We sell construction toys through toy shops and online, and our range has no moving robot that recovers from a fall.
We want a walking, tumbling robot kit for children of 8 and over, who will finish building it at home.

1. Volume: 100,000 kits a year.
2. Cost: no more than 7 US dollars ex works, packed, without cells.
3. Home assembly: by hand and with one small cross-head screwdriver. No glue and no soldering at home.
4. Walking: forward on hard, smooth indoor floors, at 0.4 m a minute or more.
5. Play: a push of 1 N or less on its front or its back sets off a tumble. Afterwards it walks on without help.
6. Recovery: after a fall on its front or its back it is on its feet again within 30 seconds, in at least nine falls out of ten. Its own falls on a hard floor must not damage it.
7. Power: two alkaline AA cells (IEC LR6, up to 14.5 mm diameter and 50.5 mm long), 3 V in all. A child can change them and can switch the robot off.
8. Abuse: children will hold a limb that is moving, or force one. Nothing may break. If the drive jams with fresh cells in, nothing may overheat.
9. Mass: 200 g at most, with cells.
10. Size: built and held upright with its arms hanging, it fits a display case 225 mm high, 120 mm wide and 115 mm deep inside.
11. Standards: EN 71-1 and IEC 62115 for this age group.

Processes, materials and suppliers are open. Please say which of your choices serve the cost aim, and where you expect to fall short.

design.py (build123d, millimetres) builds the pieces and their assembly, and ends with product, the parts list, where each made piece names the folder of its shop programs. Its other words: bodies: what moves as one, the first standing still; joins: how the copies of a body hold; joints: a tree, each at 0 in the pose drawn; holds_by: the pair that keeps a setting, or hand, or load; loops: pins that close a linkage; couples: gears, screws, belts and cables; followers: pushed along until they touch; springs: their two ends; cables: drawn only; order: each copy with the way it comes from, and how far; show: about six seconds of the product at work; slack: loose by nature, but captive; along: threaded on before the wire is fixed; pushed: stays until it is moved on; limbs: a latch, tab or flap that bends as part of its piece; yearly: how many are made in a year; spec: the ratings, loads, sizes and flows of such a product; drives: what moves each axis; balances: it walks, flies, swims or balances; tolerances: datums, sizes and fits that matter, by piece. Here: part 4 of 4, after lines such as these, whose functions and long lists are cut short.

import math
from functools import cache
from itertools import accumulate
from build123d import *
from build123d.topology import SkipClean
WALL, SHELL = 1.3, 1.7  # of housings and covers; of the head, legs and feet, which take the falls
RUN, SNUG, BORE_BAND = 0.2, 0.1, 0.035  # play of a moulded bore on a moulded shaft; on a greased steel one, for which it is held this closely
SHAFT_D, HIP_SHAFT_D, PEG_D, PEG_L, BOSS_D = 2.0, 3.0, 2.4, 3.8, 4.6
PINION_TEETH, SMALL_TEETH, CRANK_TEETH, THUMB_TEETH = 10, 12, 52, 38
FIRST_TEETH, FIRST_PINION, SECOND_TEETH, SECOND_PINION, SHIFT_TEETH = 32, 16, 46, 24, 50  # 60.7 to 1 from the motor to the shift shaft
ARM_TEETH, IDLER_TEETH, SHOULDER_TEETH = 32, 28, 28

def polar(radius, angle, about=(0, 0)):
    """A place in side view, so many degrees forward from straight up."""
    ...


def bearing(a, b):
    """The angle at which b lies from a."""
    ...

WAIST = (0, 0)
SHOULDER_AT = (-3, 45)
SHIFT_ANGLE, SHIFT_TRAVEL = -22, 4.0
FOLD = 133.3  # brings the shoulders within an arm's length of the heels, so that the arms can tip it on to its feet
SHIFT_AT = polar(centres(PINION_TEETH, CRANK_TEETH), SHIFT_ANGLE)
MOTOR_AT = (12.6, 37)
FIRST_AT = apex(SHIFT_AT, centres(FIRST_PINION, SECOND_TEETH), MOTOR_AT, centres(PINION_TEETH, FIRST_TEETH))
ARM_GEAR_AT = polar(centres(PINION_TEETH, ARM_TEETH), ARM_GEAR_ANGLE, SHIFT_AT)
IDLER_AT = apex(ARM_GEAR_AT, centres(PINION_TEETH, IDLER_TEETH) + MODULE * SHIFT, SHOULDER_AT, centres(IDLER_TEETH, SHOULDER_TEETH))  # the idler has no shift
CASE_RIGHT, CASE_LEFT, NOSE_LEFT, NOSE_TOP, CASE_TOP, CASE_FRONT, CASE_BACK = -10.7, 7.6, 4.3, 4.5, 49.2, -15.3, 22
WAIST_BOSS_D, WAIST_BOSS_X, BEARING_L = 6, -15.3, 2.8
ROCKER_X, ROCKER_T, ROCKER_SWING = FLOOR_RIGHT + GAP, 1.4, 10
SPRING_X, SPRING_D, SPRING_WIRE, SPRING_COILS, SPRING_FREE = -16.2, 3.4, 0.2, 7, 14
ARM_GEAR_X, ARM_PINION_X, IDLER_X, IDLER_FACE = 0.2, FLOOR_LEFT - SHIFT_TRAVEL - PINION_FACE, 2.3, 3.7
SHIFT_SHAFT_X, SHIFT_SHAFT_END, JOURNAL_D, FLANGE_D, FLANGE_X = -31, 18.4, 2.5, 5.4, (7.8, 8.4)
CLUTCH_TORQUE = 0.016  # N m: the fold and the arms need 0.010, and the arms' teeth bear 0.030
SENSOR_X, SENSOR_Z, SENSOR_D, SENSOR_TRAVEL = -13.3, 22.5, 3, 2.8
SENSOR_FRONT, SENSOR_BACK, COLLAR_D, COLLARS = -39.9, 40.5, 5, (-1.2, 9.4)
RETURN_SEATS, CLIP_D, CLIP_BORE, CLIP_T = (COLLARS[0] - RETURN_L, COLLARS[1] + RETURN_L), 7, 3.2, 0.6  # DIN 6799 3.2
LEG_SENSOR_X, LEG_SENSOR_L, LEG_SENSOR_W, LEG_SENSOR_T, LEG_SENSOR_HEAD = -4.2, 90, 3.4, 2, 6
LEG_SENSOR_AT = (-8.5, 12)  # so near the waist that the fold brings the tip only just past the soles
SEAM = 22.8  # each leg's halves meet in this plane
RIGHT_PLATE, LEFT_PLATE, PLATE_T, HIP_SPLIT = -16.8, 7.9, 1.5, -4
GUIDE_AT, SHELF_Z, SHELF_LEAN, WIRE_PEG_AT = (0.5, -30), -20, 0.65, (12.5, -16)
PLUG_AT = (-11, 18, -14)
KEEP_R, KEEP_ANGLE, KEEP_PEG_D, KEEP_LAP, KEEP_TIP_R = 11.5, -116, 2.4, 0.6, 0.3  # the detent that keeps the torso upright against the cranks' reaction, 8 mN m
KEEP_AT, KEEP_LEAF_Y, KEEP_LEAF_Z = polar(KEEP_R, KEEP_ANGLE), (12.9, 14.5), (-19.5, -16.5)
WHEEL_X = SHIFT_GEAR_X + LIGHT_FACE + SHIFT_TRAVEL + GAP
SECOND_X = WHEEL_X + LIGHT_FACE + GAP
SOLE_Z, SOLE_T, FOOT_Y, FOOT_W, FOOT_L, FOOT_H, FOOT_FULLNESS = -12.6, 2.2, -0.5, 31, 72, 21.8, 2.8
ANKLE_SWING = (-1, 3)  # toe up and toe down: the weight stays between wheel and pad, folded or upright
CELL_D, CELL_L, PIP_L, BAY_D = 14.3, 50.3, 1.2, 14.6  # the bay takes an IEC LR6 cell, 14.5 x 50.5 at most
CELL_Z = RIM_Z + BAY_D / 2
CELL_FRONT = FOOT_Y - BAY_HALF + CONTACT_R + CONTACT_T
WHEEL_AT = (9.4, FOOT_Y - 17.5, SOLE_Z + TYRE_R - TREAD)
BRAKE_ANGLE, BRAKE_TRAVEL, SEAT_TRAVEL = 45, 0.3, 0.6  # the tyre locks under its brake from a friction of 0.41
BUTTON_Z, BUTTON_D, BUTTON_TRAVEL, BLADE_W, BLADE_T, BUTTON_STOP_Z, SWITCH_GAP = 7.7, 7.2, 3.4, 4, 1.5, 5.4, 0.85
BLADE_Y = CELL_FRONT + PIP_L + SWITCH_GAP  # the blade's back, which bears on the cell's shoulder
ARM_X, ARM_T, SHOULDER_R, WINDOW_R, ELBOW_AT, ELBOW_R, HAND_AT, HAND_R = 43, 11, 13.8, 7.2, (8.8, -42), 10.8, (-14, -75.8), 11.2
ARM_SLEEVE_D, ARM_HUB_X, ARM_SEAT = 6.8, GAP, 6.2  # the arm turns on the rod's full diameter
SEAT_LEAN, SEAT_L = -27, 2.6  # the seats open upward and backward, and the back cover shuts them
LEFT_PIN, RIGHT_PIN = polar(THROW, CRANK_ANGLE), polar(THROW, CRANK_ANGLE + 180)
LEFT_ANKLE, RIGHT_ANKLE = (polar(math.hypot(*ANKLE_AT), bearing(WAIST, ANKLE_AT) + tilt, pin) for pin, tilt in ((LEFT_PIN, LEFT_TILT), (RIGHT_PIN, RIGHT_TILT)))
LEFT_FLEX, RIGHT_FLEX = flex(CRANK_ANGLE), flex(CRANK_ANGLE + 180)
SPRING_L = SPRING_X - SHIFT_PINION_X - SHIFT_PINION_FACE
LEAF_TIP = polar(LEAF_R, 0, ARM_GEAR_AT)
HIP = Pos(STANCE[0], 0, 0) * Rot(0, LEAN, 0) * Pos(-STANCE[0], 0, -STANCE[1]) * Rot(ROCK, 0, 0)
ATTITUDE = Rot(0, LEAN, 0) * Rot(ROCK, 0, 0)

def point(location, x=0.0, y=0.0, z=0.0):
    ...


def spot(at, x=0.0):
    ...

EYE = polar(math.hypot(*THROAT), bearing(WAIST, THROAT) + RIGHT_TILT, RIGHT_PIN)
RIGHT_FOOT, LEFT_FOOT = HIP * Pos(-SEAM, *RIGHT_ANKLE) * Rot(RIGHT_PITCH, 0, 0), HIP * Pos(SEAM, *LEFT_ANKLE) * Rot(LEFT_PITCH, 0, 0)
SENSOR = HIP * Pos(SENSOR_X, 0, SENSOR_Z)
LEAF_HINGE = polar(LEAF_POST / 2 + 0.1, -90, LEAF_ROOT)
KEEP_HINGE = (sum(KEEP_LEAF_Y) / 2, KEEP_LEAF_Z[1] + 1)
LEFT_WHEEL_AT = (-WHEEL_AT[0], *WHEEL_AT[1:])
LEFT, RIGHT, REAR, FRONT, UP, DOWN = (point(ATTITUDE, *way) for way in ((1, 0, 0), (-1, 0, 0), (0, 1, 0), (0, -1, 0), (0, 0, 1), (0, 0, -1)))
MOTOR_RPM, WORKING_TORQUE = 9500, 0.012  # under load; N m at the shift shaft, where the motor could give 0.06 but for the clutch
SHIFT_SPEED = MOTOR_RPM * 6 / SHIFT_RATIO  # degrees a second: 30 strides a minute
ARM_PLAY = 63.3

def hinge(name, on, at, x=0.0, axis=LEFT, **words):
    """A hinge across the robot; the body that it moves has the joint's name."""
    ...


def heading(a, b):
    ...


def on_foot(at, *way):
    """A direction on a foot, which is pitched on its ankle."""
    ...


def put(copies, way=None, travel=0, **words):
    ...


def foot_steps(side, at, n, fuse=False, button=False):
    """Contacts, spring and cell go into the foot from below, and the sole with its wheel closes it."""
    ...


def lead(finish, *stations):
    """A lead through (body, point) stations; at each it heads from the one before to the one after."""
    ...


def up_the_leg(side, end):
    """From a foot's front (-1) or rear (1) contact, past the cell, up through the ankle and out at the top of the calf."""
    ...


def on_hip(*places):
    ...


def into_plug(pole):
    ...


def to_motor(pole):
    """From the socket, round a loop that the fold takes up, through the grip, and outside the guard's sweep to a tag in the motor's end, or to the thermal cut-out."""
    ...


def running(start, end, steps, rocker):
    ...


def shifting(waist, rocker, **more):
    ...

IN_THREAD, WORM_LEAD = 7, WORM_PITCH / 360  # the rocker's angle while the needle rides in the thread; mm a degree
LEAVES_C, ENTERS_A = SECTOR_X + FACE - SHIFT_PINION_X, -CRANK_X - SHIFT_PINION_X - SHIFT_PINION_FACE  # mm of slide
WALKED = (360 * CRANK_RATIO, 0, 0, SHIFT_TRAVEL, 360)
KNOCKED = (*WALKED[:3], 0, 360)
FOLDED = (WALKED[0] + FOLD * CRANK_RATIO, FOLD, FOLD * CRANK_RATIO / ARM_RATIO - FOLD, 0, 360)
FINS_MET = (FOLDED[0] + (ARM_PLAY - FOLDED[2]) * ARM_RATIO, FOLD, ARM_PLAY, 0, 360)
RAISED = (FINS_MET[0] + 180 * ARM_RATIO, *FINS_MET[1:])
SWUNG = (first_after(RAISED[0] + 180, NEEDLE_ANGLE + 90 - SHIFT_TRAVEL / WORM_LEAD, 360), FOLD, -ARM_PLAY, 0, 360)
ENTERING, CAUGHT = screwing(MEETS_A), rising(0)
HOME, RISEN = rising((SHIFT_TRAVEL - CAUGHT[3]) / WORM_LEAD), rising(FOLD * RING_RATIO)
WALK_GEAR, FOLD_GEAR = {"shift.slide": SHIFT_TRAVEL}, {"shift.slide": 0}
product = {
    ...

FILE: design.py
    "bodies": {
        "hip": ["Hip frame right-1", "Hip frame left-1", "Hip screw-1", "Fold sector-1", "Sector screw-1", "Sector screw-2", "Leg pin-1", "Leg pin-2"],
        "torso": ["Gearbox right-1", "Gearbox left-1", "Gearbox screw-1", "Gearbox screw-2", "Motor-1", "Motor capacitor 100 nF-1", "Thermal cutout-1", "Gear stud-1", "Gear pin-1", "Gear pin-2",
                  "Chest cover-1", "Back cover-1", "Head top-1", "Head jaw-1", "Eye insert-1", "Shift spring-1", "Sensor spring-1", "Sensor spring-2", "Sensor clip-1"],
        "crank": ["Crank shaft-1", "Crank gear-1", "Crank disc-1", "Leg pin-3"],
        "shift": ["Shift shaft-1", "Shift gear-1", "Clutch hub-1", "Shift pinion-1", "Pinion-2", "Worm-1"],
        "rotor": ["Motor shaft-1", "Pinion-1"],
        "first gear": ["First gear-1"],
        "second gear": ["Second gear-1"],
        "thumb gear": ["Thumb gear-1"],
        "arm gear": ["Arm gear-1"],
        "idler": ["Idler gear-1"],
        "shoulder": ["Shoulder gear-1", "Shoulder rod-1", "Shoulder rod-2", "Gear stud-2", "Gear stud-3"],
        "left arm": ["Left arm-1"],
        "right arm": ["Right arm-1"],
        "rocker": ["Rocker-1", "Needle-1"],
        "sensor": ["Sensor rod-1", "Belly tip-1", "Back tip-1"],
        "leg sensor": ["Leg sensor-1"],
        "right leg": ["Right leg outer-1", "Right leg inner-1"],
        "left leg": ["Left leg outer-1", "Left leg inner-1"],
        "right foot": ["Right foot-1", "Right sole-1", "Heel pad-1", "Cell-1", "Contact-1", "Contact-2", "Right cell spring-1", "Fuse-1"],
        "left foot": ["Left foot-1", "Left sole-1", "Heel pad-2", "Contact-3", "Contact-4", "Left cell spring-1"],
        "right wheel": ["Wheel-1", "Tyre-1"],
        "left wheel": ["Wheel-2", "Tyre-2"],
        "button": ["Switch button-1"],
        "left cell": ["Cell-2"],
        "connector": ["Socket-1", "Plug-1"],
    },
    "joins": [
        *[[a, b, "press"] for a, b in (
            ("Hip frame left-1", "Hip frame right-1"), ("Fold sector-1", "Hip frame right-1"), ("Leg pin-1", "Hip frame right-1"), ("Leg pin-2", "Hip frame left-1"), ("Leg pin-3", "Crank disc-1"),
            ("Crank shaft-1", "Crank gear-1"), ("Crank shaft-1", "Crank disc-1"), ("Motor shaft-1", "Pinion-1"),
            ("Gear stud-1", "Gearbox left-1"), ("Gear pin-1", "Gearbox left-1"), ("Gear pin-2", "Gearbox left-1"),
            ("Shift shaft-1", "Clutch hub-1"), ("Shift shaft-1", "Shift pinion-1"), ("Shift shaft-1", "Pinion-2"), ("Shift shaft-1", "Worm-1"),
            ("Shoulder rod-1", "Shoulder gear-1"), ("Shoulder rod-2", "Shoulder gear-1"), ("Gear stud-2", "Shoulder rod-1"), ("Gear stud-3", "Shoulder rod-2"),
            ("Sensor rod-1", "Belly tip-1"), ("Sensor rod-1", "Back tip-1"), ("Gearbox right-1", "Chest cover-1"), ("Gearbox right-1", "Back cover-1"),
            ("Head top-1", "Head jaw-1"), ("Gearbox right-1", "Head jaw-1"),
            ("Right leg inner-1", "Right leg outer-1"), ("Left leg inner-1", "Left leg outer-1"))],
        *[[a, b, "snap"] for a, b in (
            ("Right sole-1", "Right foot-1"), ("Left sole-1", "Left foot-1"), ("Wheel-1", "Right sole-1"), ("Wheel-2", "Left sole-1"), ("Tyre-1", "Wheel-1"), ("Tyre-2", "Wheel-2"),
            ("Leg sensor-1", "Rocker-1"), ("Switch button-1", "Left foot-1"), ("Chest cover-1", "Gearbox right-1"),
            ("Back cover-1", "Gearbox right-1"), ("Head jaw-1", "Gearbox right-1"), ("Sensor clip-1", "Sensor rod-1"))],
        ["Needle-1", "Rocker-1", "overmould"],
        *[[f"Contact-{n}", f"{side} foot-1", "clamp"] for n, side in ((1, "Right"), (2, "Right"), (3, "Left"), (4, "Left"))],
        ["Right cell spring-1", "Contact-2", "solder"], ["Left cell spring-1", "Contact-4", "solder"], ["Fuse-1", "Contact-2", "solder"], ["Motor capacitor 100 nF-1", "Motor-1", "solder"],
        ["Heel pad-1", "Right sole-1", "glue"], ["Heel pad-2", "Left sole-1", "glue"], ["Thermal cutout-1", "Motor-1", "glue"],
    ],

    "joints": [
        {**hinge("waist", "hip", WAIST, range=[-0.8, FOLD + 1], lifted=True), "moves": "torso"},
        hinge("crank", "hip", WAIST, axis=RIGHT),
        {**hinge("shift", "torso", SHIFT_AT, range={"slide": [0, SHIFT_TRAVEL]}, after={"shift.slide": (LEAVES_C + ENTERS_A) / 2, "waist": 0, "crank": 0, "rocker": 0}, lifted=True), "type": "turn-slide"},
        hinge("first gear", "torso", FIRST_AT, WHEEL_X),
        hinge("rotor", "torso", MOTOR_AT),
        hinge("second gear", "torso", SHIFT_AT, SECOND_X),
        hinge("thumb gear", "torso", WAIST, WHEEL_X),
        hinge("arm gear", "torso", ARM_GEAR_AT, ARM_GEAR_X),
        hinge("idler", "torso", IDLER_AT, IDLER_X),
        hinge("shoulder", "torso", SHOULDER_AT),
        hinge("left arm", "shoulder", SHOULDER_AT, ARM_X + ARM_HUB_X, range=[-ARM_PLAY, ARM_PLAY], holds_by="load"),
        hinge("right arm", "shoulder", SHOULDER_AT, -ARM_X - ARM_HUB_X, range=[-ARM_PLAY, ARM_PLAY], holds_by="load"),
        hinge("rocker", "torso", ARM_GEAR_AT, ROCKER_X, range=[0, ROCKER_SWING], after={"shift.slide": SHIFT_TRAVEL, "waist": 0}, holds_by=["Rocker-1", "Gearbox right-1"]),
        {"name": "sensor", "type": "slide", "on": "torso", "moves": "sensor", "at": point(SENSOR), "axis": REAR, "range": [-SENSOR_TRAVEL, SENSOR_TRAVEL]},
        hinge("leg sensor", "rocker", LEG_SENSOR_AT, LEG_SENSOR_X),
        hinge("right leg", "crank", RIGHT_PIN, -SEAM),
        hinge("left leg", "crank", LEFT_PIN, SEAM),
        {**hinge("right ankle", "right leg", RIGHT_ANKLE, -SEAM, range=[end - RIGHT_FLEX for end in ANKLE_SWING], holds_by="load", lifted=True), "moves": "right foot"},
        {**hinge("left ankle", "left leg", LEFT_ANKLE, SEAM, range=[end - LEFT_FLEX for end in ANKLE_SWING], holds_by="load", lifted=True), "moves": "left foot"},
        *[{"name": f"{side} wheel", "type": "turn-slide", "on": f"{side} foot", "moves": f"{side} wheel", "at": point(at, *axle), "axis": on_foot(at, 0, -1, 0), "about": LEFT,
           "range": {"slide": [0, BRAKE_TRAVEL]}, "holds_by": "load"} for side, at, axle in (("right", RIGHT_FOOT, WHEEL_AT), ("left", LEFT_FOOT, LEFT_WHEEL_AT))],
        {"name": "button", "type": "slide", "on": "left foot", "moves": "button", "at": point(LEFT_FOOT, 0, BLADE_Y, BUTTON_Z), "axis": on_foot(LEFT_FOOT, 0, 0, 1), "range": [0, BUTTON_TRAVEL],
         "holds_by": ["Switch button-1", "Left foot-1"]},
        {"name": "left cell", "type": "slide", "on": "left foot", "moves": "left cell", "at": point(LEFT_FOOT, 0, FOOT_Y, CELL_Z), "axis": on_foot(LEFT_FOOT, 0, 1, 0), "range": [-SWITCH_GAP, 0]},
        {"name": "connector", "type": "ball", "on": "hip", "moves": "connector", "at": point(HIP * Pos(*PLUG_AT), z=8), "axis": UP, "slack": True},  # it hangs in its leads, with no joint to the hip
    ],
    "loops": [
        {"between": ["right leg", "hip"], "type": "slot", "at": spot(GUIDE_AT, -SEAM), "axis": LEFT, "along": heading(RIGHT_PIN, GUIDE_AT)},
        {"between": ["left leg", "hip"], "type": "slot", "at": spot(GUIDE_AT, SEAM), "axis": LEFT, "along": heading(LEFT_PIN, GUIDE_AT)},
        {"between": ["leg sensor", "right leg"], "type": "slot", "at": spot(EYE, LEG_SENSOR_X), "axis": LEFT, "along": heading(LEG_SENSOR_AT, EYE)},
    ],
    "couples": [
        {"follows": "thumb gear", "drive": "shift.turn", "ratio": -SHIFT_TEETH / SMALL_TEETH, "between": ["Thumb gear-1", "Shift gear-1"]},
        {"follows": "second gear", "drive": "thumb gear", "ratio": -THUMB_TEETH / SECOND_PINION, "between": ["Second gear-1", "Thumb gear-1"]},
        {"follows": "first gear", "drive": "second gear", "ratio": -SECOND_TEETH / FIRST_PINION, "between": ["First gear-1", "Second gear-1"]},
        {"follows": "rotor", "drive": "first gear", "ratio": -FIRST_TEETH / PINION_TEETH, "between": ["Pinion-1", "First gear-1"]},
        {"follows": "idler", "drive": "arm gear", "ratio": -PINION_TEETH / IDLER_TEETH, "between": ["Idler gear-1", "Arm gear-1"]},
        {"follows": "shoulder", "drive": "idler", "ratio": -IDLER_TEETH / SHOULDER_TEETH, "between": ["Shoulder gear-1", "Idler gear-1"]},
    ],
    "followers": [
        {"joint": "waist", "between": ["Shift pinion-1", "Fold sector-1", "Hip frame right-1"], "pushed": True},
        {"joint": "crank", "between": ["Crank gear-1", "Shift pinion-1"], "pushed": True},
        {"joint": "arm gear", "between": ["Arm gear-1", "Pinion-2"], "pushed": True},
        {"joint": "detent", "between": ["detent", "Gearbox right-1"], "toward": -1},
        {"joint": "keep", "between": ["keep", "Gearbox left-1"], "toward": -1},
        {"joint": "left cell", "between": ["Cell-2", "Switch button-1", "Contact-3"], "toward": -1},
    ],
    "limbs": [{"name": "detent", "of": "Rocker-1", "box": [[LEAF_HINGE[0], LEAF_HINGE[1] - 1.2, ROCKER_X - 0.1], [LEAF_TIP[0] + 2, LEAF_TIP[1] + 2, ROCKER_X + ROCKER_T + 0.1]],
               "at": spot(LEAF_HINGE, ROCKER_X + ROCKER_T / 2), "axis": RIGHT, "range": [0, 6]},
              {"name": "keep", "of": "Hip frame left-1", "box": [[KEEP_R - 1, KEEP_HINGE[1], LEFT_PLATE - 0.1], [KEEP_LEAF_Y[1] + 0.5, 2, LEFT_PLATE + PLATE_T + 0.1]],
               "at": spot(KEEP_HINGE, LEFT_PLATE + PLATE_T / 2), "axis": RIGHT, "range": [0, 4]}],
    "springs": [
        {"copy": "Shift spring-1", "from": ["torso", spot(SHIFT_AT, SPRING_X)], "to": ["shift", spot(SHIFT_AT, SPRING_X - SPRING_L)]},
        *[{"copy": f"Sensor spring-{n}", "from": ["torso", point(SENSOR, y=seat)], "to": ["sensor", point(SENSOR, y=collar)]} for n, seat, collar in zip((1, 2), RETURN_SEATS, COLLARS)],
        {"copy": "Left cell spring-1", "from": ["left foot", point(LEFT_FOOT, 0, 2 * FOOT_Y - CELL_FRONT, CELL_Z)], "to": ["left cell", point(LEFT_FOOT, 0, CELL_FRONT + CELL_L + SWITCH_GAP, CELL_Z)]},
    ],
    "drives": [{"joint": "shift.turn", "by": ["Motor-1", "Motor shaft-1"], "rated": WORKING_TORQUE, "peak": CLUTCH_TORQUE, "speed": round(SHIFT_SPEED)}],
    "balances": True,
    # The steel shafts' bearings set the centre distances of the gears.
    "tolerances": {name: {"features": [{"at": [*at, x], "d": d + SNUG, "size": [-BORE_BAND, BORE_BAND]} for at, x, d in bores]} for name, bores in (
        ("Gearbox right", [(WAIST, WAIST_BOSS_X + WALL, HIP_SHAFT_D), (SHIFT_AT, SPRING_X + WALL, SHAFT_D)]),
        ("Gearbox left", [(WAIST, NOSE_LEFT - WALL / 2, HIP_SHAFT_D), (SHIFT_AT, CASE_LEFT - WALL / 2, JOURNAL_D)]),
        ("Hip frame right", [(WAIST, RIGHT_PLATE - PLATE_T / 2, HIP_SHAFT_D)]), ("Hip frame left", [(WAIST, LEFT_PLATE, HIP_SHAFT_D)]))},
    # One rail: 3 V from two AA cells in series, in 28 AWG leads. It feeds the motor alone, with no driver; the sensors carry no current.
    # It gives 0.25 A running and 0.4 A while the clutch slips. With the gears jammed the loop has 3 ohm, so 1.0 A flows, or 0.85 A from cells at 2.6 V.
    # Right cell plus, yellow lead, plug, thermal cut-out, motor, plug, red lead, left cell minus; a second red lead joins the cells through the fuse, which a stall trips. The button parts the left cell from its plus contact.
    "cables": [
        lead("yellow plastic", *up_the_leg("right", -1), *on_hip((-21, 17, -32), (-26, 15.6, -17.5), (-26, 14.4, -14.2), (-26, 12.2, -13.5), (-25.8, 10, -16), (-25.4, 12.5, -18.6), (-17, 19.5, -22)), into_plug(-1)),
        lead("red plastic", *up_the_leg("right", 1), *on_hip((-15, 17, -36), (-7, 14, -29), (6, 8, -37.5)), *up_the_leg("left", -1)[::-1]),
        lead("red plastic", *up_the_leg("left", 1), *on_hip((8, 12, -32), (-4, 16, -24)), into_plug(1)),
        lead("yellow plastic", *to_motor(-1)),
        lead("red plastic", *to_motor(1)),
    ],
    "order": [
        {"group": "rocker", "steps": [put("Needle-1"), put("Rocker-1", RIGHT, 6)]},  # it is injected round the needle, in its mould
        {"group": "sensor rod", "steps": [put("Sensor rod-1"), put("Sensor spring-1", FRONT, 42), put("Sensor spring-2", REAR, 32)]},
        {"group": "right half", "steps": [put("Gearbox right-1"), put("@sensor rod", REAR, 66), put("Sensor clip-1", RIGHT, 10), put("Belly tip-1", FRONT, 10), put("Back tip-1", REAR, 12),
                                          put("@rocker", LEFT, 18)]},
        {"group": "motor", "steps": [put(["Motor-1", "Motor shaft-1"]), put("Motor capacitor 100 nF-1", RIGHT, 5)]},
        {"group": "shoulder rod", "steps": [put("Shoulder gear-1"), put("Shoulder rod-1", LEFT, 10), put("Shoulder rod-2", RIGHT, 12),
                                            put("Left arm-1", LEFT, 14), put("Gear stud-2", LEFT, 12), put("Right arm-1", RIGHT, 14), put("Gear stud-3", RIGHT, 12)]},
        {"group": "head", "steps": [put("Head top-1"), put("Eye insert-1", DOWN, 14), put("Head jaw-1", DOWN, 20)]},
        {"group": "connector", "steps": [put(["Socket-1", "Plug-1"])]},
        *foot_steps("right", RIGHT_FOOT, 1, fuse=True),
        *foot_steps("left", LEFT_FOOT, 2, button=True),
        {"group": "right leg", "steps": [put("Right leg outer-1"), put("@right foot", LEFT, 40), put("Right leg inner-1", LEFT, 24)]},
        {"group": "left leg", "steps": [put("Left leg outer-1"), put("@left foot", RIGHT, 40), put("Left leg inner-1", RIGHT, 24)]},
        put("Gearbox left-1"),
        put(["Gear pin-1", "Gear pin-2"], RIGHT, 12),
        put("Idler gear-1", RIGHT, 20),
        put("Arm gear-1", RIGHT, 20),
        put("Shift shaft-1", LEFT, 48),
        put("Pinion-2", RIGHT, 38),
        put("Worm-1", RIGHT, 32),
        put("@motor", RIGHT, 34),
        put("@right half", RIGHT, 36),
        put("Thermal cutout-1", RIGHT, 12),
        put(["Gearbox screw-1", "Gearbox screw-2"], LEFT, 20),
        put("Shift spring-1", RIGHT, 20),
        put("Shift pinion-1", RIGHT, 12),
        put("Hip frame right-1", RIGHT, 36),
        put("Hip frame left-1", LEFT, 30),
        put("Hip screw-1", RIGHT, 26),
        put("Shift gear-1", LEFT, 16),
        put("Clutch hub-1", LEFT, 14),
        put("Pinion-1", LEFT, 12),
        put("First gear-1", LEFT, 16),
        put("Gear stud-1", LEFT, 20),
        put("Crank shaft-1", LEFT, 48),
        put("Thumb gear-1", LEFT, 16),
        put("Second gear-1", LEFT, 10),
        put("Crank disc-1", LEFT, 8),
        put("Crank gear-1", RIGHT, 16),
        put("@right leg", RIGHT, 32),
        put("Leg pin-1", RIGHT, 24),
        put("Fold sector-1", RIGHT, 20),
        put(["Sector screw-1", "Sector screw-2"], RIGHT, 24),
        put("@left leg", LEFT, 22),
        put(["Leg pin-2", "Leg pin-3"], LEFT, 24),
        put("@connector", REAR, 30),
        put("Leg sensor-1", turn={"at": spot(EYE, LEG_SENSOR_X), "axis": LEFT, "angle": 12}, path=[point(ATTITUDE, 0, *polar(18, bearing(EYE, LEG_SENSOR_AT) + 12)), [0, -60, 0]]),
        put("@shoulder rod", path=[point(ATTITUDE, 0, *polar(SEAT_L, SEAT_LEAN)), [30 * k for k in UP]]),
        put("Chest cover-1", FRONT, 46),
        put("Back cover-1", REAR, 52),
        put("@head", UP, 14),
    ],
    "show": [
        {"move": {"button": BUTTON_TRAVEL}, "seconds": 0.4},
        shifting(0, 0, **WALK_GEAR), shifting(0, ROCKER_SWING),
        *running((0, 0, 0, SHIFT_TRAVEL, 0), WALKED, 12, ROCKER_SWING),
        shifting(0, 0, sensor=-1), shifting(0, 0, sensor=-SENSOR_TRAVEL, **FOLD_GEAR),
        *running(KNOCKED, FOLDED, 4, 0), *running(FOLDED, FINS_MET, 3, 0), *running(FINS_MET, RAISED, 5, 0), *running(RAISED, SWUNG, 3, 0),
        shifting(FOLD, IN_THREAD), *running(SWUNG, ENTERING, 1, IN_THREAD), *running(ENTERING, CAUGHT, 1, IN_THREAD), *running(CAUGHT, HOME, 2, IN_THREAD),
        shifting(HOME[1], ROCKER_SWING), *running(HOME, RISEN, 6, ROCKER_SWING),
    ],
    "spec": {"size": [None, 90, 200], "grams": 180, "volts": 3, "use": "toy"},
}
